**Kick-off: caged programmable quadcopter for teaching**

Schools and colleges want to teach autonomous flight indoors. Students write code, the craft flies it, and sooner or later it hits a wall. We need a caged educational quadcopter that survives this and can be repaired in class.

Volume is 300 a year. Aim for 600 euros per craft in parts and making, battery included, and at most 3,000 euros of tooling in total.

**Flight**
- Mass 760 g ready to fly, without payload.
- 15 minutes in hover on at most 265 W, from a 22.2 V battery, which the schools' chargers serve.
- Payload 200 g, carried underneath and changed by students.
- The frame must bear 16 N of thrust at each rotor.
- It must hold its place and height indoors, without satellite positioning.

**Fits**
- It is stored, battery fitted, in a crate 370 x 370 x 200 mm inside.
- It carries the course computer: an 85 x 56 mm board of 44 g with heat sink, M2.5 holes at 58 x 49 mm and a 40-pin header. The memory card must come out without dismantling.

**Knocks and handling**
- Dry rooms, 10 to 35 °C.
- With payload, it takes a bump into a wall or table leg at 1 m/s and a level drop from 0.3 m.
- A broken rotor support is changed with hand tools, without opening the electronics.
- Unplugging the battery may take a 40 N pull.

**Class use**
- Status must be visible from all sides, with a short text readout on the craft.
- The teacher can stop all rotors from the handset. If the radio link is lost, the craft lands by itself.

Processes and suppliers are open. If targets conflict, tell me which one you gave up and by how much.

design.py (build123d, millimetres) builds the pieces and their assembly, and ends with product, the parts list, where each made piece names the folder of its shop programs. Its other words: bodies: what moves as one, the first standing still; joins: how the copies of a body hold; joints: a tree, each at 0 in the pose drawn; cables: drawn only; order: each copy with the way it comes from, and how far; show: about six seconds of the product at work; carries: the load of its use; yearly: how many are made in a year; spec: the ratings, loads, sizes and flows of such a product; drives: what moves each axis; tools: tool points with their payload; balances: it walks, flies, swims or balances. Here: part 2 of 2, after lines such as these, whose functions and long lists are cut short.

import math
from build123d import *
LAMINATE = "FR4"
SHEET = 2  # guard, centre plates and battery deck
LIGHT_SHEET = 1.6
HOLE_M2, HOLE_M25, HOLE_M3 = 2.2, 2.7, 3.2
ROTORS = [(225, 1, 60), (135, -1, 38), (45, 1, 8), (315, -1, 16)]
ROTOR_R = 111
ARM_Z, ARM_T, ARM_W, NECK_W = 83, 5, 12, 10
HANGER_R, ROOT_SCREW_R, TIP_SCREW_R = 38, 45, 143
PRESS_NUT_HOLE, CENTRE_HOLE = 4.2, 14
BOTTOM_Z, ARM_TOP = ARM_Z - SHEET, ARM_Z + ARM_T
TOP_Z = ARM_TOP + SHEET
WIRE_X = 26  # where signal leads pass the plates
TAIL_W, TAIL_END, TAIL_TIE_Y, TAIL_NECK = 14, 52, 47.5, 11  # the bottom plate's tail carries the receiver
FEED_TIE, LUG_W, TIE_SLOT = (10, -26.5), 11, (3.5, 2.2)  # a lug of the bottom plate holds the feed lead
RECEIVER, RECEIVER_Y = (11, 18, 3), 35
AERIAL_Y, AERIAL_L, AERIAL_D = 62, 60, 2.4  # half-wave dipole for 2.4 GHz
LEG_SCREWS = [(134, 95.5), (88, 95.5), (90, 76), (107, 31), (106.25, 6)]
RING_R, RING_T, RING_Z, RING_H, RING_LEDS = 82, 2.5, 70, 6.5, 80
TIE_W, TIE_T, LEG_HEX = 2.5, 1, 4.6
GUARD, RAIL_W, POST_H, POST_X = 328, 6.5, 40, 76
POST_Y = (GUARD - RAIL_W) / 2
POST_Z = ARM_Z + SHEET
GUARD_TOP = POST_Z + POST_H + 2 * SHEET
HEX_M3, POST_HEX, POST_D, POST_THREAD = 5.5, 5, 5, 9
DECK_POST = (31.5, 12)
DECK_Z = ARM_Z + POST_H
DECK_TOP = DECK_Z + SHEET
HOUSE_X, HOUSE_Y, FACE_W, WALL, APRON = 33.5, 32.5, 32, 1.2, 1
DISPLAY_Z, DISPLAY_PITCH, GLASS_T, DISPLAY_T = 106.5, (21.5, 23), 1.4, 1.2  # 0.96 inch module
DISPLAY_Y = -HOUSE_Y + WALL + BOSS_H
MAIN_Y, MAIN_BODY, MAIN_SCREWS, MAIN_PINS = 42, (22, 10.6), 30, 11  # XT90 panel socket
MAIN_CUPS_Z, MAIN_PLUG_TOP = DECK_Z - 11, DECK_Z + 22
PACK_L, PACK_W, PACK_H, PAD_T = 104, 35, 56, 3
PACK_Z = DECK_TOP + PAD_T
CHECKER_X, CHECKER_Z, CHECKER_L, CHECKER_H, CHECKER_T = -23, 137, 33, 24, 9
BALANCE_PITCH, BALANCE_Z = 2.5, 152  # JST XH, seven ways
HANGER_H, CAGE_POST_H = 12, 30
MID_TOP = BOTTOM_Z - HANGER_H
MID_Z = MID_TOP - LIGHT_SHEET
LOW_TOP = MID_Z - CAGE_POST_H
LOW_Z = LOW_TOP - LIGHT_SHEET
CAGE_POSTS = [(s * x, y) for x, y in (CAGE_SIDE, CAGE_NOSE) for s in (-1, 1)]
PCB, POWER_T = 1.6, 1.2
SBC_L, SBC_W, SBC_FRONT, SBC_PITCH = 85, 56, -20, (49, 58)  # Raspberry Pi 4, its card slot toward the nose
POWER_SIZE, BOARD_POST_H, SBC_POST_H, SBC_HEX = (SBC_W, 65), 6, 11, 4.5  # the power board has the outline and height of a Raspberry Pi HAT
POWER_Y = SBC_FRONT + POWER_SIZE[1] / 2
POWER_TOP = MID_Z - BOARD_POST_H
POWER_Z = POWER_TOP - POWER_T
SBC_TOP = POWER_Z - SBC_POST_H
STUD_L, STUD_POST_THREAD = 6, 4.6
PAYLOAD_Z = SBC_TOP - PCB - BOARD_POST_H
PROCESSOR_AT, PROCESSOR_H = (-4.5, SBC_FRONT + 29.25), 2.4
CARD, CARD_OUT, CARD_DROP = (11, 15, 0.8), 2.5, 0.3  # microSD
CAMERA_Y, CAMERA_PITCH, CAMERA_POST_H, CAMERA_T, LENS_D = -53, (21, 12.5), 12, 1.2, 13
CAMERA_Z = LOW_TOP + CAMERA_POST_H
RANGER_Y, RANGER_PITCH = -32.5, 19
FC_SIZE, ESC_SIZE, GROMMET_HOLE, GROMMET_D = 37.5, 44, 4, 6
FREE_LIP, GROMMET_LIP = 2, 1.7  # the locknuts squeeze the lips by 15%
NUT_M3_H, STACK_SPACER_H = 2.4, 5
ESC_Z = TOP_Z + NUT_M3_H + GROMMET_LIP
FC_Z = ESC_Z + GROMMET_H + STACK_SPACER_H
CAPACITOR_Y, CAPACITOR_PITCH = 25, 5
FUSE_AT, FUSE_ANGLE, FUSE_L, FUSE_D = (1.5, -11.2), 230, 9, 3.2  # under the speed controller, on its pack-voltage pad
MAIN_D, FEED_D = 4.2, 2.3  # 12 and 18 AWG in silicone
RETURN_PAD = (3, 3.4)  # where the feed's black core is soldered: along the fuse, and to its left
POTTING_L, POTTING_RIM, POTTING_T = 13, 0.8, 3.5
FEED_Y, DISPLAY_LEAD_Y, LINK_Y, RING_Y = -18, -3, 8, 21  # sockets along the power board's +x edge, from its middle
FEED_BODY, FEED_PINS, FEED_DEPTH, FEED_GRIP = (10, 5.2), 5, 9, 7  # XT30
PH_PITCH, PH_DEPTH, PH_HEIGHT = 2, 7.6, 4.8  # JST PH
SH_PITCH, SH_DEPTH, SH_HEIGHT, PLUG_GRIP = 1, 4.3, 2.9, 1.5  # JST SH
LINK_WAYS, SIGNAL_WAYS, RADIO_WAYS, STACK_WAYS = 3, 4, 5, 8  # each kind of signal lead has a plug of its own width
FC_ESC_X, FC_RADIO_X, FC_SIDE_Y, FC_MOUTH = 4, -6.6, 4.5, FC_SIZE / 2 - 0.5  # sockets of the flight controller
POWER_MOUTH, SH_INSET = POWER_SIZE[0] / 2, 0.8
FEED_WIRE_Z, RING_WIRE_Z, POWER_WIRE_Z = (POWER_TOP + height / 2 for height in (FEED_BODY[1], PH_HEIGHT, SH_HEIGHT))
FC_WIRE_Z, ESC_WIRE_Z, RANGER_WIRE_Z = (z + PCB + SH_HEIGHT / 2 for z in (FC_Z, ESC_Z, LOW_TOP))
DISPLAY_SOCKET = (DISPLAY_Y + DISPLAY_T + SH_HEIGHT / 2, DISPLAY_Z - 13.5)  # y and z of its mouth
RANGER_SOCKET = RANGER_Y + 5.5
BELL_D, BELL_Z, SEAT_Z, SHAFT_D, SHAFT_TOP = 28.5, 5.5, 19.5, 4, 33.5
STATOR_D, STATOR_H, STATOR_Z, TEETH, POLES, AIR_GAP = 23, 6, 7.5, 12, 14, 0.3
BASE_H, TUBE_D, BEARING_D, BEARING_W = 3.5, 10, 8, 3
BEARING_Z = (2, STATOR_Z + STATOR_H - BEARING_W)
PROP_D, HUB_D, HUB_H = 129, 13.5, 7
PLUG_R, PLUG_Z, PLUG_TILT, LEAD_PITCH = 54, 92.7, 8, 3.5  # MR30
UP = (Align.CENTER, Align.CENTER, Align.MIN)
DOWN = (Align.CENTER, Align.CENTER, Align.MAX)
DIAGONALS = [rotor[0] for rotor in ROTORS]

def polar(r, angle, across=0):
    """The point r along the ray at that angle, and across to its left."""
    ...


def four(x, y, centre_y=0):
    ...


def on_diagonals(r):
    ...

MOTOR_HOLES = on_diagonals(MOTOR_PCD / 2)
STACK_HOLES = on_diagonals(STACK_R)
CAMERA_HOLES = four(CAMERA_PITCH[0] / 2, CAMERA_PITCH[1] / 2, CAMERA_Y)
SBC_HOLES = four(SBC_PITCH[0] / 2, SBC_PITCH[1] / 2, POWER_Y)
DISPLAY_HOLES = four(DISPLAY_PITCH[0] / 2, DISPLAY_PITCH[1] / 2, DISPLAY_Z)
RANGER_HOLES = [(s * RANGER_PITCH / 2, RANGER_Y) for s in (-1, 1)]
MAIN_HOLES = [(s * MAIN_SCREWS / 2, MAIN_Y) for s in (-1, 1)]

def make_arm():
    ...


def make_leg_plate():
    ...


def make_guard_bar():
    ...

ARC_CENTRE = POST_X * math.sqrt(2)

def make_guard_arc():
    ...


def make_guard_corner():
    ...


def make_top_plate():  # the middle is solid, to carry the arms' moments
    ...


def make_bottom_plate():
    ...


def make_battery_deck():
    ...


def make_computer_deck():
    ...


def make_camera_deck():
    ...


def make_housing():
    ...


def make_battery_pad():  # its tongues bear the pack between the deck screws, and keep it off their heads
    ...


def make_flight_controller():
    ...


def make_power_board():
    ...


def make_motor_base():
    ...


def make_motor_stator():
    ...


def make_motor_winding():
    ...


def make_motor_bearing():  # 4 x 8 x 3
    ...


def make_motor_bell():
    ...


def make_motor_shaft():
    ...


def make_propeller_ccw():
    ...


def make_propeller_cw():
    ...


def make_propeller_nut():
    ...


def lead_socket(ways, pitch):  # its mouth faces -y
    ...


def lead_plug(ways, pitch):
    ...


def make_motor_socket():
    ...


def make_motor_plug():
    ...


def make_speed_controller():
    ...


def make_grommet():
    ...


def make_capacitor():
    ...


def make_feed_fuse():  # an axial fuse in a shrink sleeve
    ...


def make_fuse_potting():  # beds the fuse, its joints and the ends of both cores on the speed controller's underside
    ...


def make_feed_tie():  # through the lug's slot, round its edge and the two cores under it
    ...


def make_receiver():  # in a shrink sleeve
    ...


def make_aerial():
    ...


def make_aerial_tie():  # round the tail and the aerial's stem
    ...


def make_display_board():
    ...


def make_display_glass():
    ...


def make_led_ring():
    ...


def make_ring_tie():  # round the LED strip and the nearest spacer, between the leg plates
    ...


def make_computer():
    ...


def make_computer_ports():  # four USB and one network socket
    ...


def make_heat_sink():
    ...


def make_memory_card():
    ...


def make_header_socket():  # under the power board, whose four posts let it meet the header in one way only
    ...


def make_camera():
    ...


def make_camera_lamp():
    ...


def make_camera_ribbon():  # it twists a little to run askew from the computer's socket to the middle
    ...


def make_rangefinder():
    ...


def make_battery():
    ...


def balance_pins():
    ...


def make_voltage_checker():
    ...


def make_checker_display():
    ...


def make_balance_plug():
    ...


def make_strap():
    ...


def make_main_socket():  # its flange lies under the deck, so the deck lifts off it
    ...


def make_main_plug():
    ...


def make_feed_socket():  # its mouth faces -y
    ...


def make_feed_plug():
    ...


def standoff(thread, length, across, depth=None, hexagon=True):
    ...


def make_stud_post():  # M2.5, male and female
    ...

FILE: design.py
def button_screw(d, length):
    head, height, key = {3: (5.7, 1.65, 2), 2.5: (4.7, 1.4, 1.5)}[d]
    with BuildPart() as screw:
        with BuildSketch(Plane.XZ):
            with BuildLine():
                Polyline((0.2 * head, height), (0, height), (0, -length), (0.38 * d, -length), (d / 2, 0.12 * d - length), (d / 2, 0), (head / 2, 0), (head / 2, 0.25))
                RadiusArc((head / 2, 0.25), (0.2 * head, height), -0.6 * head)
            make_face()
        revolve(axis=Axis.Z)
        with BuildSketch(Plane.XY.offset(height)):
            RegularPolygon(key / 2, 6, major_radius=False)
        extrude(amount=-1, mode=Mode.SUBTRACT)
    return screw.part


def cap_screw(length):
    with BuildPart() as screw:
        Cylinder(1.9, 2, align=UP)
        chamfer(screw.edges().sort_by(Axis.Z)[-1], 0.15)
        Cylinder(1, length, align=DOWN)
        with BuildSketch(Plane.XY.offset(2)):
            RegularPolygon(0.75, 6, major_radius=False)
        extrude(amount=-1.1, mode=Mode.SUBTRACT)
    return screw.part


def make_stack_screw():
    with BuildPart() as screw:
        Cylinder(2.8, 2.4, align=UP)
        fillet(screw.edges().sort_by(Axis.Z)[-1], 1.3)
        Cylinder(1.5, 25, align=DOWN)
        with BuildSketch(Plane.XY.offset(2.4)):
            with PolarLocations(0, 2, angular_range=180):
                Rectangle(2.8, 0.6)
        extrude(amount=-1.5, mode=Mode.SUBTRACT)
    return screw.part


def make_locknut():
    with BuildPart() as nut:
        with BuildSketch():
            RegularPolygon(HEX_M3 / 2, 6, major_radius=False, rotation=30)
        extrude(amount=NUT_M3_H)
        with Locations((0, 0, NUT_M3_H)):
            Cone(2.6, 2.2, 1.6, align=UP)
        Hole(1.5)
    return nut.part


def make_press_nut():  # the kind for laminate has a knurled shank
    with BuildPart() as nut:
        Cylinder(3.15, 1.5, align=UP)
        Cylinder(PRESS_NUT_HOLE / 2, 0.9, align=DOWN)
        Hole(1.5)
    return nut.part


def upright(points, z):
    return [Pos(x, y, z) for x, y in points]


def inverted(points, z):
    return [Pos(x, y, z) * Rot(180, 0, 0) for x, y in points]


ARMS = [Rot(0, 0, angle) for angle in DIAGONALS]
MOTORS = [arm * Pos(ROTOR_R, 0, ARM_TOP) for arm in ARMS]
PROPS = [Pos(*polar(ROTOR_R, angle), ARM_TOP + SEAT_Z) * Rot(0, 0, blade + 3 * sense) for angle, sense, blade in ROTORS]
MOTOR_PLUGS = [arm * Pos(PLUG_R, 0, PLUG_Z) * Rot(0, -PLUG_TILT, 0) for arm in ARMS]
SIDES = [Rot(0, 0, 90 * k) for k in range(4)]
GUARD_POSTS = [polar(POST_Y, 90 * (k - 1), s * POST_X) for k in range(4) for s in (-1, 1)]
FRONT = Rot(90, 0, 0)


def at_power_edge(y, z, inset=0):
    return Pos(POWER_MOUTH - inset, POWER_Y + y, z) * Rot(0, 0, 90)


FEED_AT, RING_AT = at_power_edge(FEED_Y, FEED_WIRE_Z), at_power_edge(RING_Y, RING_WIRE_Z)
RADIO_AT = Pos(FC_RADIO_X, -FC_MOUTH, FC_WIRE_Z)
STACK_PLUGS = [Pos(FC_ESC_X, -ESC_SIZE / 2, ESC_WIRE_Z), Pos(FC_ESC_X, -FC_MOUTH, FC_WIRE_Z)]
LINK_PLUGS = [Pos(FC_MOUTH, -FC_SIDE_Y, FC_WIRE_Z) * Rot(0, 0, 90), at_power_edge(LINK_Y, POWER_WIRE_Z, SH_INSET)]
SIGNAL_PLUGS = [Pos(FC_MOUTH, FC_SIDE_Y, FC_WIRE_Z) * Rot(0, 0, 90), Pos(0, RANGER_SOCKET, RANGER_WIRE_Z) * Rot(0, 0, 180),
                Pos(0, *DISPLAY_SOCKET) * FRONT, at_power_edge(DISPLAY_LEAD_Y, POWER_WIRE_Z, SH_INSET)]

if __name__ == "__main__":
    arm, leg_plate, guard_bar, guard_arc, guard_corner = make_arm(), make_leg_plate(), make_guard_bar(), make_guard_arc(), make_guard_corner()
    base, stator, winding, bearing, bell, shaft = make_motor_base(), make_motor_stator(), make_motor_winding(), make_motor_bearing(), make_motor_bell(), make_motor_shaft()
    prop_ccw, prop_cw, prop_nut = make_propeller_ccw(), make_propeller_cw(), make_propeller_nut()
    motor_socket, motor_plug, grommet, locknut, press_nut = make_motor_socket(), make_motor_plug(), make_grommet(), make_locknut(), make_press_nut()
    m3 = {length: button_screw(3, length) for length in (6, 8, 10, 12, 14)}
    m25 = {length: button_screw(2.5, length) for length in (5, 6)}
    m2, stack_screw, ring_tie = cap_screw(6), make_stack_screw(), make_ring_tie()
    nut_m3, nut_m2 = standoff(3, NUT_M3_H, HEX_M3), standoff(2, 1.6, 4)
    long_post, cage_post, stud_post = standoff(3, POST_H, POST_D, POST_THREAD, False), standoff(3, CAGE_POST_H, POST_D, POST_THREAD, False), make_stud_post()
    hanger, leg_spacer, sbc_post, camera_post = standoff(3, HANGER_H, POST_HEX), standoff(3, NECK_W, LEG_HEX), standoff(2.5, SBC_POST_H, SBC_HEX), standoff(2, CAMERA_POST_H, 3.5)
    stack_spacer = standoff(HOLE_M3, STACK_SPACER_H, GROMMET_D, None, False)
    sh_socket = {ways: lead_socket(ways, SH_PITCH) for ways in (LINK_WAYS, SIGNAL_WAYS, RADIO_WAYS, STACK_WAYS)}
    sh_plug = {ways: lead_plug(ways, SH_PITCH) for ways in sh_socket}
    foot_spacer, leg_face = standoff(3, NECK_W, POST_HEX), NECK_W / 2 + LIGHT_SHEET

    assembly = Compound(children=[
        Pos(0, 0, BOTTOM_Z) * make_bottom_plate(),  # Bottom plate-1
        Pos(0, 0, ARM_TOP) * make_top_plate(),  # Top plate-1
        *[a * Pos(0, 0, ARM_Z) * arm for a in ARMS],  # Arm
        *[p * press_nut for p in inverted(on_diagonals(ROOT_SCREW_R), BOTTOM_Z)],  # Press nut
        *[p * m3[12] for p in upright(on_diagonals(ROOT_SCREW_R), TOP_Z)],  # Root screw
        *[a * Pos(0, y, 0) * FRONT * leg_plate for a in ARMS for y in (leg_face, -NECK_W / 2)],  # Leg plate
        *[a * Pos(r, NECK_W / 2, z) * FRONT * Rot(0, 0, 30) * leg_spacer for a in ARMS for r, z in LEG_SCREWS[:3]],  # Leg spacer
        *[a * Pos(r, NECK_W / 2, z) * FRONT * Rot(0, 0, 30) * foot_spacer for a in ARMS for r, z in LEG_SCREWS[3:]],  # Foot spacer
        *[a * Pos(r, s * leg_face, z) * Rot(-90 * s, 0, 0) * m3[6] for a in ARMS for s in (1, -1) for r, z in LEG_SCREWS],  # Leg screw
        *[m * base for m in MOTORS],  # Motor base
        *[m * stator for m in MOTORS],  # Motor stator
        *[m * winding for m in MOTORS],  # Motor winding
        *[m * Pos(0, 0, z) * bearing for m in MOTORS for z in BEARING_Z],  # Motor bearing
        *[m * bell for m in MOTORS],  # Motor bell
        *[m * shaft for m in MOTORS],  # Motor shaft
        *[m * p * m3[8] for m in MOTORS for p in inverted(MOTOR_HOLES, -ARM_T)],  # Motor screw
        *[p * prop_ccw for p in PROPS[0::2]],  # Propeller CCW
        *[p * prop_cw for p in PROPS[1::2]],  # Propeller CW
        *[p * Pos(0, 0, HUB_H) * prop_nut for p in PROPS],  # Propeller nut
        *[p * motor_socket for p in MOTOR_PLUGS],  # Motor socket
        *[p * motor_plug for p in MOTOR_PLUGS],  # Motor plug
        *[a * Pos(ARC_CENTRE, 0, BOTTOM_Z) * guard_corner for a in ARMS],  # Guard corner
        *[a * Pos(TIP_SCREW_R, 0, ARM_TOP) * m3[12] for a in ARMS],  # Tip screw
        *[a * Pos(TIP_SCREW_R, 0, BOTTOM_Z) * Rot(180, 0, 0) * locknut for a in ARMS],  # Tip nut
        *[s * Pos(0, -POST_Y, z) * guard_bar for z in (ARM_Z, POST_Z + POST_H) for s in SIDES],  # Guard bar
        *[p * long_post for p in upright(GUARD_POSTS, POST_Z)],  # Guard post
        *[a * Pos(ARC_CENTRE, 0, GUARD_TOP - SHEET) * guard_arc for a in ARMS],  # Guard arc
        *[p * m3[10] for p in inverted(GUARD_POSTS, BOTTOM_Z) + upright(GUARD_POSTS, GUARD_TOP)],  # Guard screw
        Pos(0, 0, RING_Z) * make_led_ring(),  # LED ring-1
        *[a * ring_tie for a in ARMS],  # Ring tie
        *[p * stack_screw for p in inverted(STACK_HOLES, ARM_TOP)],  # Stack screw
        *[p * nut_m3 for p in upright(STACK_HOLES, TOP_Z)],  # Stack nut
        Pos(0, 0, ESC_Z) * make_speed_controller(),  # Speed controller-1
        Pos(0, CAPACITOR_Y, ESC_Z + PCB) * make_capacitor(),  # Capacitor-1
        *[p * grommet for z in (ESC_Z, FC_Z) for p in upright(STACK_HOLES, z)],  # Grommet
        *[p * stack_spacer for p in upright(STACK_HOLES, ESC_Z + PCB + GROMMET_LIP)],  # Stack spacer
        Pos(0, 0, FC_Z) * make_flight_controller(),  # Flight controller-1
        *[p * locknut for p in upright(STACK_HOLES, FC_Z + PCB + GROMMET_LIP)],  # Stack locknut
        *[p * long_post for p in upright(four(*DECK_POST), ARM_Z)],  # Deck post
        *[p * m3[6] for p in inverted(four(*DECK_POST), BOTTOM_Z) + upright(four(*DECK_POST), DECK_TOP)],  # Deck screw
        make_housing(),  # Housing-1
        Pos(0, DISPLAY_Y, 0) * FRONT * make_display_board(),  # Display board-1
        Pos(0, DISPLAY_Y, 0) * FRONT * make_display_glass(),  # Display glass-1
        *[Pos(x, -HOUSE_Y, z) * FRONT * m2 for x, z in DISPLAY_HOLES],  # Display screw
        *[Pos(x, DISPLAY_Y + DISPLAY_T, z) * Rot(-90, 0, 0) * nut_m2 for x, z in DISPLAY_HOLES],  # Display nut
        Pos(0, RECEIVER_Y, ARM_Z) * make_receiver(),  # Receiver-1
        Pos(0, AERIAL_Y, ARM_Z + AERIAL_D / 2) * make_aerial(),  # Aerial-1
        Pos(0, TAIL_TIE_Y, BOTTOM_Z) * make_aerial_tie(),  # Aerial tie-1
        Pos(0, 0, DECK_Z) * make_battery_deck(),  # Battery deck-1
        Pos(0, 0, DECK_TOP) * make_battery_pad(),  # Battery pad-1
        Pos(0, MAIN_Y, DECK_Z) * make_main_socket(),  # Main socket-1
        Pos(0, MAIN_Y, DECK_Z) * make_main_plug(),  # Main plug-1
        *[p * m25[6] for p in upright(MAIN_HOLES, DECK_TOP)],  # Socket screw
        Pos(0, 0, PACK_Z) * make_battery(),  # Battery-1
        make_voltage_checker(),  # Voltage checker-1
        make_checker_display(),  # Checker display-1
        make_balance_plug(),  # Balance plug-1
        make_strap(),  # Strap-1
        Pos(*FUSE_AT, ESC_Z - FUSE_D / 2) * Rot(0, 0, FUSE_ANGLE) * make_feed_fuse(),  # Feed fuse-1
        Pos(0, 0, ESC_Z) * make_fuse_potting(),  # Fuse potting-1
        Pos(*FEED_TIE, BOTTOM_Z) * make_feed_tie(),  # Feed tie-1
        FEED_AT * make_feed_socket(),  # Feed socket-1
        FEED_AT * make_feed_plug(),  # Feed plug-1
        RING_AT * lead_socket(3, PH_PITCH),  # Ring socket-1
        RING_AT * lead_plug(3, PH_PITCH),  # Ring plug-1
        *[p * sh_socket[STACK_WAYS] for p in STACK_PLUGS],  # Stack socket
        *[p * sh_plug[STACK_WAYS] for p in STACK_PLUGS],  # Stack plug
        *[p * sh_socket[SIGNAL_WAYS] for p in SIGNAL_PLUGS],  # Signal socket
        *[p * sh_plug[SIGNAL_WAYS] for p in SIGNAL_PLUGS],  # Signal plug
        *[p * sh_socket[LINK_WAYS] for p in LINK_PLUGS],  # Link socket
        *[p * sh_plug[LINK_WAYS] for p in LINK_PLUGS],  # Link plug
        RADIO_AT * sh_socket[RADIO_WAYS],  # Radio socket-1
        RADIO_AT * sh_plug[RADIO_WAYS],  # Radio plug-1
        *[p * hanger for p in upright(on_diagonals(HANGER_R), MID_TOP)],  # Hanger
        *[p * m3[14] for p in upright(on_diagonals(HANGER_R), TOP_Z)],  # Hanger screw
        Pos(0, 0, MID_Z) * make_computer_deck(),  # Computer deck-1
        *[p * cage_post for p in upright(CAGE_POSTS, LOW_TOP)],  # Cage post
        *[p * m3[6] for p in inverted(on_diagonals(HANGER_R), MID_Z)],  # Cage screw
        *[p * m3[8] for p in upright(CAGE_POSTS, MID_TOP)],  # Post screw
        *[p * m3[8] for p in inverted(CAGE_POSTS, LOW_Z)],  # Camera deck screw
        Pos(0, POWER_Y, POWER_Z) * make_power_board(),  # Power board-1
        Pos(0, 0, SBC_TOP) * make_header_socket(),  # Header socket-1
        *[p * stud_post for p in upright(SBC_HOLES, POWER_TOP)],  # Board post
        *[p * m25[5] for p in upright(SBC_HOLES, MID_TOP)],  # Computer screw
        *[p * sbc_post for p in upright(SBC_HOLES, SBC_TOP)],  # Computer post
        *[p * stud_post for p in inverted(SBC_HOLES, SBC_TOP - PCB)],  # Payload post
        Pos(0, 0, SBC_TOP) * make_computer(),  # Computer-1
        Pos(0, SBC_FRONT + SBC_L, SBC_TOP) * make_computer_ports(),  # Computer ports-1
        Pos(*PROCESSOR_AT, SBC_TOP + PROCESSOR_H) * make_heat_sink(),  # Heat sink-1
        Pos(0, SBC_FRONT - CARD_OUT + CARD[1] / 2, SBC_TOP - PCB - CARD_DROP) * make_memory_card(),  # Memory card-1
        Pos(0, 0, LOW_Z) * make_camera_deck(),  # Camera deck-1
        *[p * camera_post for p in upright(CAMERA_HOLES, LOW_TOP)],  # Camera post
        *[p * m2 for p in inverted(CAMERA_HOLES, LOW_Z) + upright(CAMERA_HOLES, CAMERA_Z + CAMERA_T)],  # Camera screw
        Pos(0, 0, CAMERA_Z) * make_camera(),  # Camera-1
        Pos(CAMERA_PITCH[0] / 2, CAMERA_Y, CAMERA_Z) * make_camera_lamp(),  # Camera lamp-1
        make_camera_ribbon(),  # Camera ribbon-1
        Pos(0, RANGER_Y, LOW_TOP) * make_rangefinder(),  # Rangefinder-1
        *[p * m2 for p in inverted(RANGER_HOLES, LOW_Z)],  # Rangefinder screw
        *[p * nut_m2 for p in upright(RANGER_HOLES, LOW_TOP + PCB)],  # Rangefinder nut
    ])


def copies(name, *numbers):
    return [f"{name}-{n}" for n in numbers]


def run(name, first, count):
    return copies(name, *range(first, first + count))


def put(names, way=(0, 0, 1), travel=30):
    return {"put": [names] if isinstance(names, str) else names, "from": list(way), "travel": travel}


def routed(folder):
    return {"folder": folder, "material": LAMINATE, "finish": "#1e1f23 plastic"}


def tapped(d, places):
    return [{"male": False, "d": d, "pitch": {2: 0.4, 2.5: 0.45, 3: 0.5, 5: 0.8}[d], "from": list(a), "to": list(b)} for a, b in places]


def post(name, finish, material, d, length, depth=None):
    ends = [((0, 0, 0), (0, 0, depth)), ((0, 0, length), (0, 0, length - depth))] if depth else [((0, 0, 0), (0, 0, length))]
    return {"bought": name, "finish": finish, "material": material, "threads": tapped(d, ends)}


def stud_standoff():
    stud = {"male": True, "d": 2.5, "pitch": 0.45, "from": [0, 0, 0], "to": [0, 0, -STUD_L]}
    return {"bought": "hexagon standoff M2.5 x 6, male and female, aluminium", "finish": "black paint", "material": ALUMINIUM,
            "threads": [stud, *tapped(2.5, [((0, 0, BOARD_POST_H), (0, 0, BOARD_POST_H - STUD_POST_THREAD))])]}


def unit(name, finish, material, grams, **more):
    return {"bought": name, "finish": finish, "material": material, "grams": grams, **more}


def screw(size, finish="stainless steel"):  # in a plain metal thread it gets medium thread locker
    return {"bought": size, "finish": finish}


def anodised(size):
    return {"bought": size, "finish": "black paint", "material": ALUMINIUM}


def light_alloy(size):  # clear anodised, with thread locker; the screws of motors and arms are steel
    return {"bought": size, "finish": "aluminium", "material": "aluminium 7075-T6"}


def nylon(size):  # on the boards, where it insulates; a dab of varnish locks it
    return {"bought": size, "finish": "black plastic", "material": "PA6"}


MOTOR = "brushless outrunner motor 2306, 1750 rpm/V, 22.2 V, 37 A for 10 s"
COMPUTER = "single-board computer 85 x 56, 5 V 2 A, with heat sink"
DISPLAY = "OLED display module 0.96 inch, I2C, 3.3 V"
CHECKER = "LiPo cell voltage checker 1-8S"
CAMERA = "camera module 1080p, 25 x 24, 3.3 V, with blue LED"
RADIO = "radio receiver 2.4 GHz, 5 V, with dipole aerial"
MR30 = "MR30 three-pole connector pair 30 A"
BELOW, ALUMINIUM = (0, 0, -1), "aluminium 6061-T6"

PIECES = {
    "Bottom plate": routed("bottom_plate"), "Top plate": routed("top_plate"), "Arm": routed("arm"), "Leg plate": routed("leg_plate"),
    "Guard corner": routed("guard_corner"), "Guard bar": routed("guard_bar"), "Guard arc": routed("guard_arc"),
    "Battery deck": routed("battery_deck"), "Computer deck": routed("computer_deck"), "Camera deck": routed("camera_deck"),
    "Housing": {"folder": "housing", "material": "PA12", "finish": "white plastic"},
    "Battery pad": {"folder": "battery_pad", "material": "rubber EPDM", "finish": "black rubber"},
    "Flight controller": {"folder": "flight_controller", "material": "FR4", "finish": "black plastic"},
    "Power board": {"folder": "power_board", "material": "FR4", "finish": "black plastic"},
    "Motor base": unit(MOTOR, "black paint", ALUMINIUM, 3.5, threads=tapped(3, [((x, y, 0), (x, y, BASE_H)) for x, y in MOTOR_HOLES])),
    "Motor stator": unit(MOTOR, "#4c7a3a paint", "electrical steel M270-35A", 7),
    "Motor winding": unit(MOTOR, "copper", "copper", 5),
    "Motor bearing": unit(MOTOR, "stainless steel", "bearing steel 100Cr6", 0.6),
    "Motor bell": unit(MOTOR, "black paint", "aluminium 7075-T6", 11),
    "Motor shaft": unit(MOTOR, "blackened steel", "titanium grade 2", 1.7, threads=[{"male": True, "d": 5, "pitch": 0.8, "from": [0, 0, SHAFT_TOP], "to": [0, 0, SEAT_Z + 4]}]),
    "Propeller CCW": unit("three-blade propeller 5.1 x 4.6 inch, anticlockwise", "#55585c plastic", "PC", 3.8),
    "Propeller CW": unit("three-blade propeller 5.1 x 4.6 inch, clockwise", "#55585c plastic", "PC", 3.8),
    "Propeller nut": unit("flanged nylon-insert locknut M5, aluminium", "black paint", ALUMINIUM, 0.7, threads=tapped(5, [((0, 0, 0), (0, 0, 5.5))])),
    "Motor socket": unit(MR30, "#f0a020 plastic", "PA6", 0.9),
    "Motor plug": unit(MR30, "#46464a plastic", "PA6", 0.9),
    "Speed controller": unit("four-in-one brushless speed controller 4 x 45 A, 22.2 V, with current sensor and 5 V outlet", "#20242a plastic", "FR4", 12),
    "Capacitor": unit("electrolytic capacitor 470 uF 35 V, 10 x 16", "#182038 plastic", ALUMINIUM, 2),
    "Grommet": {"bought": "damping grommet M3 for a 4 mm hole", "finish": "#38a0d8 rubber", "material": "silicone"},
    "Receiver": unit(RADIO, "#20242a plastic", "FR4", 0.8),
    "Aerial": unit(RADIO, "black plastic", "PVC", 0.9),
    "Aerial tie": {"bought": "cable tie 2.5 mm, natural", "finish": "white plastic", "material": "PA6", "flexible": True},
    "Display board": unit(DISPLAY, "#1c3f8c plastic", "FR4", 1.8),
    "Display glass": unit(DISPLAY, "#0a1238 plastic", "glass", 1.5),
    "LED ring": unit("LED strip 5 V 1.5 A, 80 addressable LEDs in a sleeve, 0.5 m", "#c4fff4 plastic", "silicone", 10),  # its ends meet in a shrink sleeve at the rear
    "Ring tie": {"bought": "cable tie 2.5 mm, natural", "finish": "white plastic", "material": "PA6", "flexible": True},
    "Computer": unit(COMPUTER, "#17301f plastic", "FR4", 27),
    "Computer ports": unit(COMPUTER, "stainless steel", "stainless steel 304", 14),
    "Heat sink": unit(COMPUTER, "black paint", ALUMINIUM, 3),
    "Memory card": unit("microSD card", "black plastic", "PC", 0.25),
    "Header socket": unit("socket strip 2 x 20, 2.54 mm, 8.5 high", "black plastic", "PA6", 3),
    "Camera": unit(CAMERA, "black plastic", "FR4", 5),
    "Camera lamp": unit(CAMERA, "#3048ff plastic", "PC", 0.1),
    "Camera ribbon": unit("flat flexible cable, 15 ways, 16 mm", "#e89030 plastic", "PET", 0.4, flexible=True),
    "Rangefinder": unit("laser rangefinder module VL53L1X, 3.3 V", "#20242a plastic", "FR4", 1),
    "Battery": unit("LiPo battery 6S 22.2 V 3000 mAh 60C with balance lead", "#8a62c8 plastic", "PVC", 420),
    "Feed fuse": unit("fast axial fuse 2.8 x 7, 4 A 125 V, in a shrink sleeve", "black plastic", "PVC", 0.3),
    "Fuse potting": {"bought": "soft polyurethane potting compound, re-enterable", "finish": "black plastic", "material": "resin"},  # it is cut away if the fuse must be unsoldered
    "Feed tie": {"bought": "cable tie 2.5 mm, black", "finish": "black plastic", "material": "PA6", "flexible": True},
    "Voltage checker": unit(CHECKER, "#26262a plastic", "FR4", 6),
    "Checker display": unit(CHECKER, "#5a1820 plastic", "PC", 2),
    "Balance plug": unit("JST XH plug, 7 ways", "black plastic", "PA6", 0.7),
    "Strap": unit("hook-and-loop battery strap 20 x 300", "black fabric", "fabric", 5),
    "Main socket": unit("XT90 panel socket, 90 A, 180 A for 10 s, with brass inserts", "#f0c020 plastic", "PA6", 9, threads=tapped(2.5, [((x, 0, 0), (x, 0, -4)) for x, _ in MAIN_HOLES])),
    "Main plug": unit("XT90 plug, 90 A, 180 A for 10 s", "#f0c020 plastic", "PA6", 7),
    "Feed socket": unit("XT30 side-entry board socket 15 A", "#f0c020 plastic", "PA6", 1.2),
    "Ring socket": unit("JST PH side-entry socket, 3 ways", "#e4dcc8 plastic", "PA6", 0.25),
    "Stack socket": unit("JST SH socket, 8 ways", "#e4dcc8 plastic", "PA6", 0.15),
    "Radio socket": unit("JST SH socket, 5 ways", "#e4dcc8 plastic", "PA6", 0.1),
    "Signal socket": unit("JST SH socket, 4 ways", "#e4dcc8 plastic", "PA6", 0.08),
    "Link socket": unit("JST SH socket, 3 ways", "#e4dcc8 plastic", "PA6", 0.07),
    "Feed plug": unit("XT30 plug 15 A", "#f0c020 plastic", "PA6", 1),
    "Ring plug": unit("JST PH plug, 3 ways", "white plastic", "PA6", 0.15),
    "Stack plug": unit("JST SH plug, 8 ways", "white plastic", "PA6", 0.1),
    "Radio plug": unit("JST SH plug, 5 ways", "white plastic", "PA6", 0.06),
    "Signal plug": unit("JST SH plug, 4 ways", "white plastic", "PA6", 0.05),
    "Link plug": unit("JST SH plug, 3 ways", "white plastic", "PA6", 0.04),
    "Guard post": post("round standoff M3 x 40, aluminium tube, anodised black", "black paint", ALUMINIUM, 3, POST_H, POST_THREAD),
    "Deck post": post("round standoff M3 x 40, aluminium tube, anodised black", "black paint", ALUMINIUM, 3, POST_H, POST_THREAD),
    "Cage post": post("round standoff M3 x 30, aluminium tube, anodised black", "black paint", ALUMINIUM, 3, CAGE_POST_H, POST_THREAD),
    "Hanger": post("hexagon standoff M3 x 12, aluminium, anodised black", "black paint", ALUMINIUM, 3, HANGER_H),
    "Leg spacer": post("hexagon standoff M3 x 10, aluminium, anodised", "#c8ac84 paint", ALUMINIUM, 3, NECK_W),
    "Foot spacer": post("hexagon standoff M3 x 10, aluminium, anodised black", "black paint", ALUMINIUM, 3, NECK_W),
    "Computer post": post("hexagon standoff M2.5 x 11, aluminium", "black paint", ALUMINIUM, 2.5, SBC_POST_H),
    "Board post": stud_standoff(),
    "Payload post": stud_standoff(),  # they hold the computer, and offer a payload four free M2.5 threads at 49 x 58 and the free USB sockets
    "Camera post": post("hexagon standoff M2 x 12, nylon", "black plastic", "PA6", 2, CAMERA_POST_H),
    "Stack spacer": {"bought": "spacer 3.2 x 6 x 5, nylon", "finish": "black plastic", "material": "PA6"},
    "Root screw": screw("ISO7380 M3x12", "blackened steel"), "Leg screw": light_alloy("ISO7380 M3x6"), "Motor screw": screw("ISO7380 M3x8"), "Tip screw": screw("ISO7380 M3x12"),
    "Guard screw": light_alloy("ISO7380 M3x10"), "Stack screw": anodised("ISO7045 M3x25"), "Deck screw": light_alloy("ISO7380 M3x6"), "Hanger screw": screw("ISO7380 M3x14", "blackened steel"),

    "Cage screw": light_alloy("ISO7380 M3x6"), "Post screw": anodised("ISO7380 M3x8"), "Camera deck screw": light_alloy("ISO7380 M3x8"),
    "Socket screw": screw("ISO7380 M2.5x6"), "Computer screw": light_alloy("ISO7380 M2.5x5"),
    "Display screw": screw("ISO4762 M2x6"), "Camera screw": nylon("ISO4762 M2x6"), "Rangefinder screw": nylon("ISO4762 M2x6"),
    "Press nut": screw("CLINCH M3"), "Tip nut": screw("ISO10511 M3"), "Stack nut": anodised("ISO4032 M3"), "Stack locknut": anodised("ISO10511 M3"),
    "Display nut": screw("ISO4032 M2"), "Rangefinder nut": nylon("ISO4032 M2"),
}

SOCKETS = {
    "Power board-1": ["Feed socket-1", "Signal socket-4", "Link socket-2", "Ring socket-1"], "Flight controller-1": ["Stack socket-2", "Radio socket-1", "Link socket-1", "Signal socket-1"],
    "Speed controller-1": ["Stack socket-1"], "Rangefinder-1": ["Signal socket-2"], "Display board-1": ["Signal socket-3"],
}

JOINS = [
    *[[socket, board, "solder"] for board, sockets in SOCKETS.items() for socket in sockets],
    *[[socket.replace("socket", "plug"), socket, "press"] for sockets in SOCKETS.values() for socket in sockets],  # every plug is held by its contacts and pulls out by hand
    *[[nut, "Bottom plate-1", "press"] for nut in run("Press nut", 1, 4)],
    *[[f"Ring tie-{k}", held, "tie"] for k in (1, 2, 3, 4) for held in ("LED ring-1", f"Leg spacer-{3 * k}")],
    *[[f"Motor shaft-{k}", f"Motor bell-{k}", "press"] for k in (1, 2, 3, 4)],
    ["Capacitor-1", "Speed controller-1", "solder"],
    ["Feed fuse-1", "Speed controller-1", "solder"],
    *[["Fuse potting-1", held, "glue"] for held in ("Speed controller-1", "Feed fuse-1")],
    ["Feed tie-1", "Bottom plate-1", "tie"],
    ["Receiver-1", "Bottom plate-1", "glue"],  # double-sided tape
    *[["Aerial tie-1", held, "tie"] for held in ("Aerial-1", "Bottom plate-1")],
    ["Battery pad-1", "Battery deck-1", "glue"],
    ["Strap-1", "Battery-1", "tie"],  # drawn tight by hand and closed by its hooks and loops
    ["Strap-1", "Voltage checker-1", "tie"],
    ["Strap-1", "Battery deck-1", "tie"],
    ["Balance plug-1", "Voltage checker-1", "press"],
    ["Main plug-1", "Main socket-1", "press"],
    ["Header socket-1", "Power board-1", "solder"],
    ["Header socket-1", "Computer-1", "press"],
    ["Memory card-1", "Computer-1", "press"],
    ["Camera ribbon-1", "Computer-1", "press"],  # at each end the socket's latch clamps it
    ["Camera ribbon-1", "Camera-1", "press"],
    ["Computer ports-1", "Computer-1", "solder"],
    ["Heat sink-1", "Computer-1", "glue"],  # thermal tape
]


def arm_group(k):
    """Arm k with its motor and leg, built aside."""
    left = (*polar(1, DIAGONALS[k - 1] + 90), 0)
    right = [-v for v in left]
    motor = [f"Motor {part}-{k}" for part in ("base", "stator", "winding", "bell", "shaft")] + run("Motor bearing", 2 * k - 1, 2)
    return {"group": f"arm {k}", "steps": [
        {"put": [f"Arm-{k}"]}, put(motor), put(run("Motor screw", 4 * k - 3, 4), BELOW),
        put(f"Leg plate-{2 * k - 1}", left), put(run("Leg spacer", 3 * k - 2, 3) + run("Foot spacer", 2 * k - 1, 2), right), put(run("Leg screw", 10 * k - 9, 5), left),
        put(f"Leg plate-{2 * k}", right), put(run("Leg screw", 10 * k - 4, 5), right)]}


def propeller_name(k):
    return f"Propeller {'CCW' if k % 2 else 'CW'}-{(k + 1) // 2}"


def fit_propeller(k):
    """It passes the battery deck with one blade pointing outward."""
    angle, _, blade = ROTORS[k - 1]
    return {**put(propeller_name(k)), "turn": {"at": [*polar(ROTOR_R, angle), 0], "axis": [0, 0, 1], "angle": (angle - blade + 60) % 120 - 60}}


def fit_arm(k):
    """It slides in between the plates until its fork stops on the stack screw's head, and is screwed before the next one comes."""
    return [arm_group(k), put(f"@arm {k}", (*polar(1, DIAGONALS[k - 1]), 0), 40), put(f"Root screw-{k}")]


def fit_guard_side(k):
    """The bar is held on its two corners, and each post is screwed as soon as it stands."""
    return [put(f"Guard bar-{k}", travel=50), *[step for n in (2 * k - 1, 2 * k) for step in (put(f"Guard post-{n}"), put(f"Guard screw-{n}", BELOW))]]


def fit_guard_arc(k):
    """The upper rail grows by a bar and an arc at a time."""
    bar = [put(f"Guard bar-{5 + k}")] if k < 4 else []
    return [*bar, put(f"Guard arc-{5 - k}"), put(copies("Guard screw", 8 + 2 * k, 9 + 2 * k % 8))]


CAGE = {"group": "cage", "steps": [
    {"put": ["Computer deck-1"]}, put(run("Hanger", 1, 4)), put(run("Cage screw", 1, 4), BELOW), put(run("Cage post", 1, 4), BELOW), put(run("Post screw", 1, 4)),
    {"group": "power board", "steps": [{"put": ["Power board-1"]}, put(SOCKETS["Power board-1"]), put("Header socket-1", BELOW), put(run("Computer post", 1, 4), BELOW), put(run("Board post", 1, 4))]},
    put("@power board", BELOW, 50), put(run("Computer screw", 1, 4)),
    {"group": "computer", "steps": [{"put": ["Computer-1", "Computer ports-1", "Heat sink-1"]}, put("Camera ribbon-1")]}, put("@computer", BELOW, 50), put(run("Payload post", 1, 4), BELOW),
    {"group": "camera deck", "steps": [
        {"put": ["Camera deck-1"]}, put(run("Camera post", 1, 4)), put(run("Camera screw", 1, 4), BELOW), put(["Camera-1", "Camera lamp-1"]), put(run("Camera screw", 5, 4)),
        put("Rangefinder-1"), put(SOCKETS["Rangefinder-1"]), put(run("Rangefinder screw", 1, 2), BELOW), put(run("Rangefinder nut", 1, 2))]},
    {"put": ["@camera deck"], "path": [[0, 4.5, 0], [0, 0, -40]]}, put(run("Camera deck screw", 1, 4), BELOW)]}  # the last move pushes the camera onto its ribbon

# Both screws of an arm are driven from above, between its leads and through the battery deck, and rise outside the housing, so an arm is changed with cage, housing and deck in place.
# Its propeller and guard corner come off first, and the LED ring is untied and sprung out of its hook.
ORDER = [
    {"put": ["Bottom plate-1"]}, put(run("Press nut", 1, 4), BELOW), put(run("Deck post", 1, 4)), put(run("Deck screw", 1, 4), BELOW),
    put(["Receiver-1", "Aerial-1"]), {"put": ["Aerial tie-1"], "in_place": "tied"},
    {"group": "top plate", "steps": [{"put": ["Top plate-1"]}, put(run("Stack screw", 1, 4), BELOW), put(run("Stack nut", 1, 4))]},
    arm_group(1), put("@arm 1", travel=110), put("@top plate", travel=50), put("Root screw-1"),
    *[step for k in (2, 3, 4) for step in fit_arm(k)],
    # The speed controller, the display and the rangefinder come with their sockets soldered on
    {"group": "speed controller", "steps": [{"put": ["Speed controller-1"]}, put(SOCKETS["Speed controller-1"]), put(run("Grommet", 1, 4)), put("Capacitor-1"), put("Feed fuse-1", BELOW),
                                            {"put": ["Fuse potting-1"], "in_place": "poured"}]},
    put("@speed controller", travel=40), {"put": ["Feed tie-1"], "in_place": "tied"}, put(run("Stack spacer", 1, 4)),
    {"group": "flight controller", "steps": [{"put": ["Flight controller-1"]}, put(SOCKETS["Flight controller-1"]), put(run("Grommet", 5, 4))]}, put("@flight controller"),
    put(run("Stack locknut", 1, 4)), put(run("Stack plug", 1, 2) + ["Radio plug-1"], (0, -1, 0)), put(["Link plug-1", "Signal plug-1"], (1, 0, 0)),
    {"group": "housing", "steps": [
        {"put": ["Housing-1"]}, {"put": ["Display board-1", "Display glass-1"], "path": [[0, 15, 0], [0, 0, 40]]}, put(run("Display screw", 1, 4), (0, -1, 0)), put(run("Display nut", 1, 4), (0, 1, 0), 15),
        put(SOCKETS["Display board-1"], BELOW), put("Signal plug-3", BELOW)]},
    put("@housing", travel=60),
    CAGE, put("@cage", BELOW, 60), put(run("Hanger screw", 1, 4)),
    put(["Link plug-2", "Feed plug-1", "Signal plug-4"], (1, 0, 0)), put("Signal plug-2", (0, 1, 0)),  # their leads hang from the frame, and are plugged in at the open side of the cage
    *[put([f"Motor socket-{k}", f"Motor plug-{k}"]) for k in (1, 2, 3, 4)],  # each half hangs on its leads, and they are pushed together here
    {"put": ["LED ring-1"], "in_place": "threaded"}, {"put": run("Ring tie", 1, 4), "in_place": "tied"}, put("Ring plug-1", (1, 0, 0)),  # the ring is sprung into the legs' hooks
    *[step for k in (1, 2, 3, 4) for step in (put(f"Guard corner-{k}", BELOW, 70), put(f"Tip screw-{k}"), put(f"Tip nut-{k}", BELOW))],
    put("Battery deck-1"), put(run("Deck screw", 5, 4)), put("Battery pad-1"), put("Main socket-1", BELOW, 12), put(run("Socket screw", 1, 2)),
    *[step for k in (1, 2, 3, 4) for step in fit_guard_side(k)],
    put("Guard bar-5"), *[step for k in (1, 2, 3, 4) for step in fit_guard_arc(k)],
    *[fit_propeller(k) for k in (1, 2, 3, 4)], put(run("Propeller nut", 1, 4)),
    {"put": ["Memory card-1"], "path": [[0, -14, 0], [0, 0, -2], [0, 110, 0]]},
    put("Battery-1"), put(["Voltage checker-1", "Checker display-1"], (0, -1, 0)),
    {"put": ["Strap-1"], "in_place": "threaded"},  # it goes through the deck's slots before the deck is fitted, and is only closed here
    put("Balance plug-1", (-1, 0, 0)), put("Main plug-1"),  # these two are on the pack's leads
]


def cable(d, colour, *stations):
    """Each station is a point and the way in which the cable runs there."""
    return {"d": d, "finish": f"{colour} plastic", "through": [["frame", list(at), list(way)] for at, way in stations]}


def loom(*stations, colours=("black", "red", "black", "black")):
    """Thin cores side by side; each station also gives the way in which they are ranged."""
    def shifted(at, across, k):
        return [p + SH_PITCH * (k - (len(colours) - 1) / 2) * a for p, a in zip(at, across)]

    return [cable(0.8, colour, *[(shifted(at, across, k), way) for at, way, across in stations]) for k, colour in enumerate(colours)]


def motor_leads(angle):
    """Three phases from the motor to its plug, and on from the socket to the speed controller."""
    def station(r, across, z, climb=0):
        return (*polar(r, angle, across), z), (*polar(-1, angle), climb)

    slope, leads = -math.tan(math.radians(PLUG_TILT)), []
    for k, aside, lift, pad in ((-1, -4.2, 0, -3.9), (0, 4, 0, 2.7), (1, 4.9, 1.7, 4.6)):  # they part, so that the heads of the arm's two screws rise between them
        leads.append(cable(1.8, "black", station(ROTOR_R - 14, 2 * k, ARM_TOP + 1.8), station(86, 2 * k, ARM_TOP + 2, 0.1), station(PLUG_R + 19.3, LEAD_PITCH * k, PLUG_Z - 19.3 * slope, slope)))
        leads.append(cable(1.8, "black", station(PLUG_R, LEAD_PITCH * k, PLUG_Z, slope), station(ROOT_SCREW_R - 1, aside, PLUG_Z + 0.5 + lift, 0.2), station(34, aside, ESC_Z + PCB + 1.5 + lift),
                           station(26.5 - k / 2, pad, ESC_Z + PCB + 0.9, -0.1)))
    return leads


def feed_lead(side, colour):
    """One core of the twisted pair from the speed controller to the power board; the red one (side 1) starts at the fuse.

    Both leave the potting in a slack loop, which lets the board move on its grommets, and are then tied under the bottom plate.
    """
    (start, aside), z = ((FUSE_L, 0), ESC_Z - FUSE_D / 2) if side > 0 else (RETURN_PAD, ESC_Z - FEED_D / 2)
    *bed, drop = [(FUSE_AT[0] + x, FUSE_AT[1] + y) for x, y in (polar(along, FUSE_ANGLE, aside) for along in (start, POTTING_L, POTTING_L + FEED_BEND))]
    potted = [((*at, z), (*polar(1, FUSE_ANGLE), 0)) for at in bed]
    tie_y = FEED_TIE[1] - side * FEED_D / 2
    loop = [((*drop, z - FEED_BEND), FALL), ((drop[0] + FEED_BEND + 1, tie_y - 1, 76.5 - 1.1 * side), EAST)]
    tied = [((FEED_TIE[0] + end * TIE_W / 2, tie_y, BOTTOM_Z - FEED_D / 2), EAST) for end in (-1, 1)]
    plug_y, plug_x = POWER_Y + FEED_Y + side * FEED_PINS / 2, POWER_MOUTH + FEED_GRIP
    return cable(FEED_D, colour, *potted, *loop, *tied, ((22.5 + 0.5 * side, -17, 76 - 2 * side), (0.3, 1, -0.1)),
                 ((plug_x, plug_y, FEED_WIRE_Z + 2 * FEED_BEND), EAST), ((plug_x + FEED_BEND, plug_y, FEED_WIRE_Z + FEED_BEND), FALL), ((plug_x, plug_y, FEED_WIRE_Z), WEST))


EAST, WEST, AFT, FORE, RISE, FALL = (1, 0, 0), (-1, 0, 0), (0, 1, 0), (0, -1, 0), (0, 0, 1), (0, 0, -1)
FEED_BEND = 7.5
PACK_END = -PACK_L / 2 - 1.5
PLUG_END = PLUG_GRIP / 2
POWER_EDGE, FC_EDGE = POWER_MOUTH - SH_INSET + PLUG_END, FC_MOUTH + PLUG_END

# Supply rails
#   22.2 V (pack, 60C = 180 A): 12 AWG silicone leads and the XT90 to the speed controller with its capacitor. Hovering takes about 12 A,
#     four motors at their rated torque 59 A, and at their peak 148 A for 10 s, which warms the leads by 100 K of the 180 K that they bear. No limit in firmware is counted on.
#     As on any multirotor the pack has no protection chip, since it could stop all rotors in the air: the checker sounds at a low cell, and the flight controller lands.
#     This rail has no main fuse yet. The pack's red lead needs one that carries 148 A for 10 s and opens only on a short, and the craft isn't released without it.
#   22.2 V, 1 A (branch): a 4 A fuse potted on the speed controller's pad, then an 18 AWG pair, tied to the bottom plate, and the XT30 to the power board, which works on down to 7 V and lets no current back.
#   5 V, 4 A (power board U1): computer, by the header socket. The computer's 3.3 V feeds camera and display.
#   5 V, 2 A (power board U2): LED ring, whose data comes from header pin 40.
#   5 V, 1 A (speed controller): flight controller, and through it receiver and rangefinder. It and the USB socket each feed the board through a diode.
# Each motor has one 45 A channel of the speed controller and three 20 AWG leads with an MR30 pair, which carry 30 A rms at its peak of 37 A.
# It is commutated by back-EMF and braked electrically, with no encoder.
# Camera: ribbon to the computer's camera socket. Display: I2C to header pins 3 and 5, and flight controller: serial line to pins 8 and 10, both through the power board.
# Rangefinder: I2C to the flight controller.
# Stop: the handset's kill switch comes by the receiver to the flight controller, which cuts all four throttle lines. If the radio link is lost for half a second it lands and disarms.
#   Pulling the XT90 isolates the craft. On the bench the computer and the flight controller run from their USB sockets, with the motors dead.
CABLES = [
    *[lead for angle in DIAGONALS for lead in motor_leads(angle)],
    *[cable(MAIN_D, colour, ((PACK_END, -1, z), WEST), ((-67.5, 13.5, z), AFT), ((-50, 30, z + 1), (1, 0.15, 0.1)), ((s * MAIN_PINS / 2 - 16, MAIN_Y - 3, top), (1, 0.3, 0)), ((s * MAIN_PINS / 2, MAIN_Y, MAIN_PLUG_TOP), FALL))
      for s, colour, z, top in ((1, "red", 162, 164), (-1, "black", 150, 159))],  # pack to main plug
    *[cable(MAIN_D, colour, ((s * MAIN_PINS / 2, MAIN_Y, MAIN_CUPS_Z), FALL), ((s * 7.5, CAPACITOR_Y + 1.5, ESC_Z + PCB + MAIN_D / 2), FORE)) for s, colour in ((1, "red"), (-1, "black"))],  # main socket to speed controller
    *[cable(1.2, "black" if k else "red", ((PACK_END - 1, -5, BALANCE_Z + 1 + 1.3 * k), WEST), ((-62, -13, BALANCE_Z + 1 + 1.3 * k), FORE), ((-52, y, BALANCE_Z + 1.3 * k), (1, 0, -0.1)), ((CHECKER_X - 10, y, z), EAST))
      for k, (y, z) in enumerate(balance_pins())],  # balance lead
    feed_lead(1, "red"), feed_lead(-1, "black"),
    *[cable(1.2, colour, ((POWER_MOUTH + PLUG_END, POWER_Y + RING_Y + PH_PITCH * (k - 1), RING_WIRE_Z), EAST), ((39 - 1.5 * k, 44, 66 + 1.3 * k), AFT), ((15, 64, 69.5 + 1.3 * k), (-1, 0.7, 0.1)),
            ((0, RING_R - RING_T, RING_Z + 2 + 1.3 * k), AFT)) for k, colour in enumerate(("red", "white", "black"))],  # power board to LED ring
    *loom(((0, DISPLAY_SOCKET[0], DISPLAY_SOCKET[1] - PLUG_END), FALL, EAST), ((0, -23, 83), (0, 0.4, -1), EAST), ((2, -14, 77.5), (0.4, 1, 0), (0.9, -0.4, 0)),
          ((20, POWER_Y + DISPLAY_LEAD_Y + 4, 73), (1, 0.2, -0.1), FORE), ((36, POWER_Y + DISPLAY_LEAD_Y, 67.5), FALL, FORE), ((POWER_EDGE, POWER_Y + DISPLAY_LEAD_Y, POWER_WIRE_Z), WEST, FORE)),  # display to power board
    *loom(((FC_EDGE, -FC_SIDE_Y, FC_WIRE_Z), EAST, AFT), ((WIRE_X + 1, -FC_SIDE_Y, FC_WIRE_Z - 8), FALL, AFT), ((WIRE_X + 1, -3, BOTTOM_Z), FALL, AFT), ((35, 6, 75), (0.5, 1, -0.2), (-0.9, 0.45, 0)),
          ((39, POWER_Y + LINK_Y - 1, 68.5), (0, 0.4, -1), (-0.3, 0.9, 0.3)), ((POWER_EDGE, POWER_Y + LINK_Y, POWER_WIRE_Z), WEST, AFT), colours=("black", "white", "black")),  # flight controller to power board
    *loom(((FC_EDGE, FC_SIDE_Y, FC_WIRE_Z), EAST, AFT), ((WIRE_X + 1, 4, FC_WIRE_Z - 8), FALL, AFT), ((WIRE_X - 1, 3.5, BOTTOM_Z), FALL, AFT), ((17, 0, 71), (-1, -0.4, 0), (-0.4, 0.9, 0)),
          ((-10, -19, 71.5), (-0.5, -1, 0), (-0.9, 0.45, 0)), ((-12, -27, 65), FALL, WEST), ((-12, -27, 49), FALL, WEST), ((-11, -20, 41.5), (0.3, 1, -0.15), (-0.95, 0.3, 0)),
          ((-5, -15.5, RANGER_WIRE_Z), EAST, AFT), ((0, RANGER_SOCKET + PLUG_END, RANGER_WIRE_Z), FORE, EAST)),  # flight controller to rangefinder
    *loom(((FC_ESC_X, -FC_EDGE, FC_WIRE_Z), FORE, EAST), ((FC_ESC_X, -27.3, (FC_WIRE_Z + ESC_WIRE_Z) / 2), FALL, EAST), ((FC_ESC_X, -ESC_SIZE / 2 - PLUG_END, ESC_WIRE_Z), AFT, EAST),
          colours=("red", "black", *6 * ["white"])),  # eight-way lead of the stack
    *loom(((-RECEIVER[0] / 2, 28.5, ARM_Z + 1.5), WEST, AFT), ((-12, 28, 91), RISE, AFT), ((-12, 27, 107), RISE, (0.7, 0.7, 0)), ((-9, 17, 115), FORE, EAST), ((FC_RADIO_X, -19, 115), FORE, EAST),
          ((FC_RADIO_X, -24, 111), FALL, EAST), ((FC_RADIO_X, -FC_EDGE, FC_WIRE_Z), AFT, EAST)),  # receiver to flight controller
]

ROTOR_NAMES = [f"rotor {k}" for k in (1, 2, 3, 4)]


def spin(seconds, *turns):
    """Each rotor runs on until it has made that many turns."""
    return {"move": {name: 360 * sense * made for name, (_, sense, _), made in zip(ROTOR_NAMES, ROTORS, turns)}, "seconds": seconds, "steady": True}


product = {
    "name": "Caged teaching quadcopter",
    "yearly": 300,
    "pieces": PIECES,
    "bodies": {"frame": ["Bottom plate-1"],
               **{f"rotor {k}": [f"Motor bell-{k}", f"Motor shaft-{k}", f"Propeller nut-{k}", propeller_name(k)] for k in (1, 2, 3, 4)}},
    "joins": JOINS,
    "joints": [{"name": name, "type": "hinge", "on": "frame", "moves": name, "at": [*polar(ROTOR_R, angle), ARM_TOP + STATOR_Z], "axis": [0, 0, 1]} for name, angle in zip(ROTOR_NAMES, DIAGONALS)],
    "drives": [{"joint": f"rotor {k}", "by": [f"Motor stator-{k}", f"Motor bell-{k}"], "rated": 0.08, "peak": 0.2, "speed": 180000} for k in (1, 2, 3, 4)],
    "tools": [{"on": "Payload post-1", "at": [0, POWER_Y, PAYLOAD_Z], "payload_kg": 0.2}],
    "balances": True,
    "carries": [{"on": run("Payload post", 1, 4), "newtons": 2}],
    "cables": CABLES,
    "order": ORDER,
    "show": [{"light": True, "seconds": 0.5}, spin(1.5, 1, 1, 1, 1), spin(1.5, 5, 5, 5, 5), spin(1.2, 10, 9, 9, 10), spin(1.3, 16, 13, 15, 14)],
    "spec": {"size": [GUARD, GUARD, None], "grams": 760, "volts": 22.2, "watts": 265, "run_hours": 0.25,
             "loads": [*[{"on": f"Motor base-{k}", "newtons": 16, "way": list(RISE)} for k in (1, 2, 3, 4)],  # a rotor's thrust at full speed
                       {"on": "Main socket-1", "newtons": 40, "way": list(RISE)}]},  # pulling the main plug
}
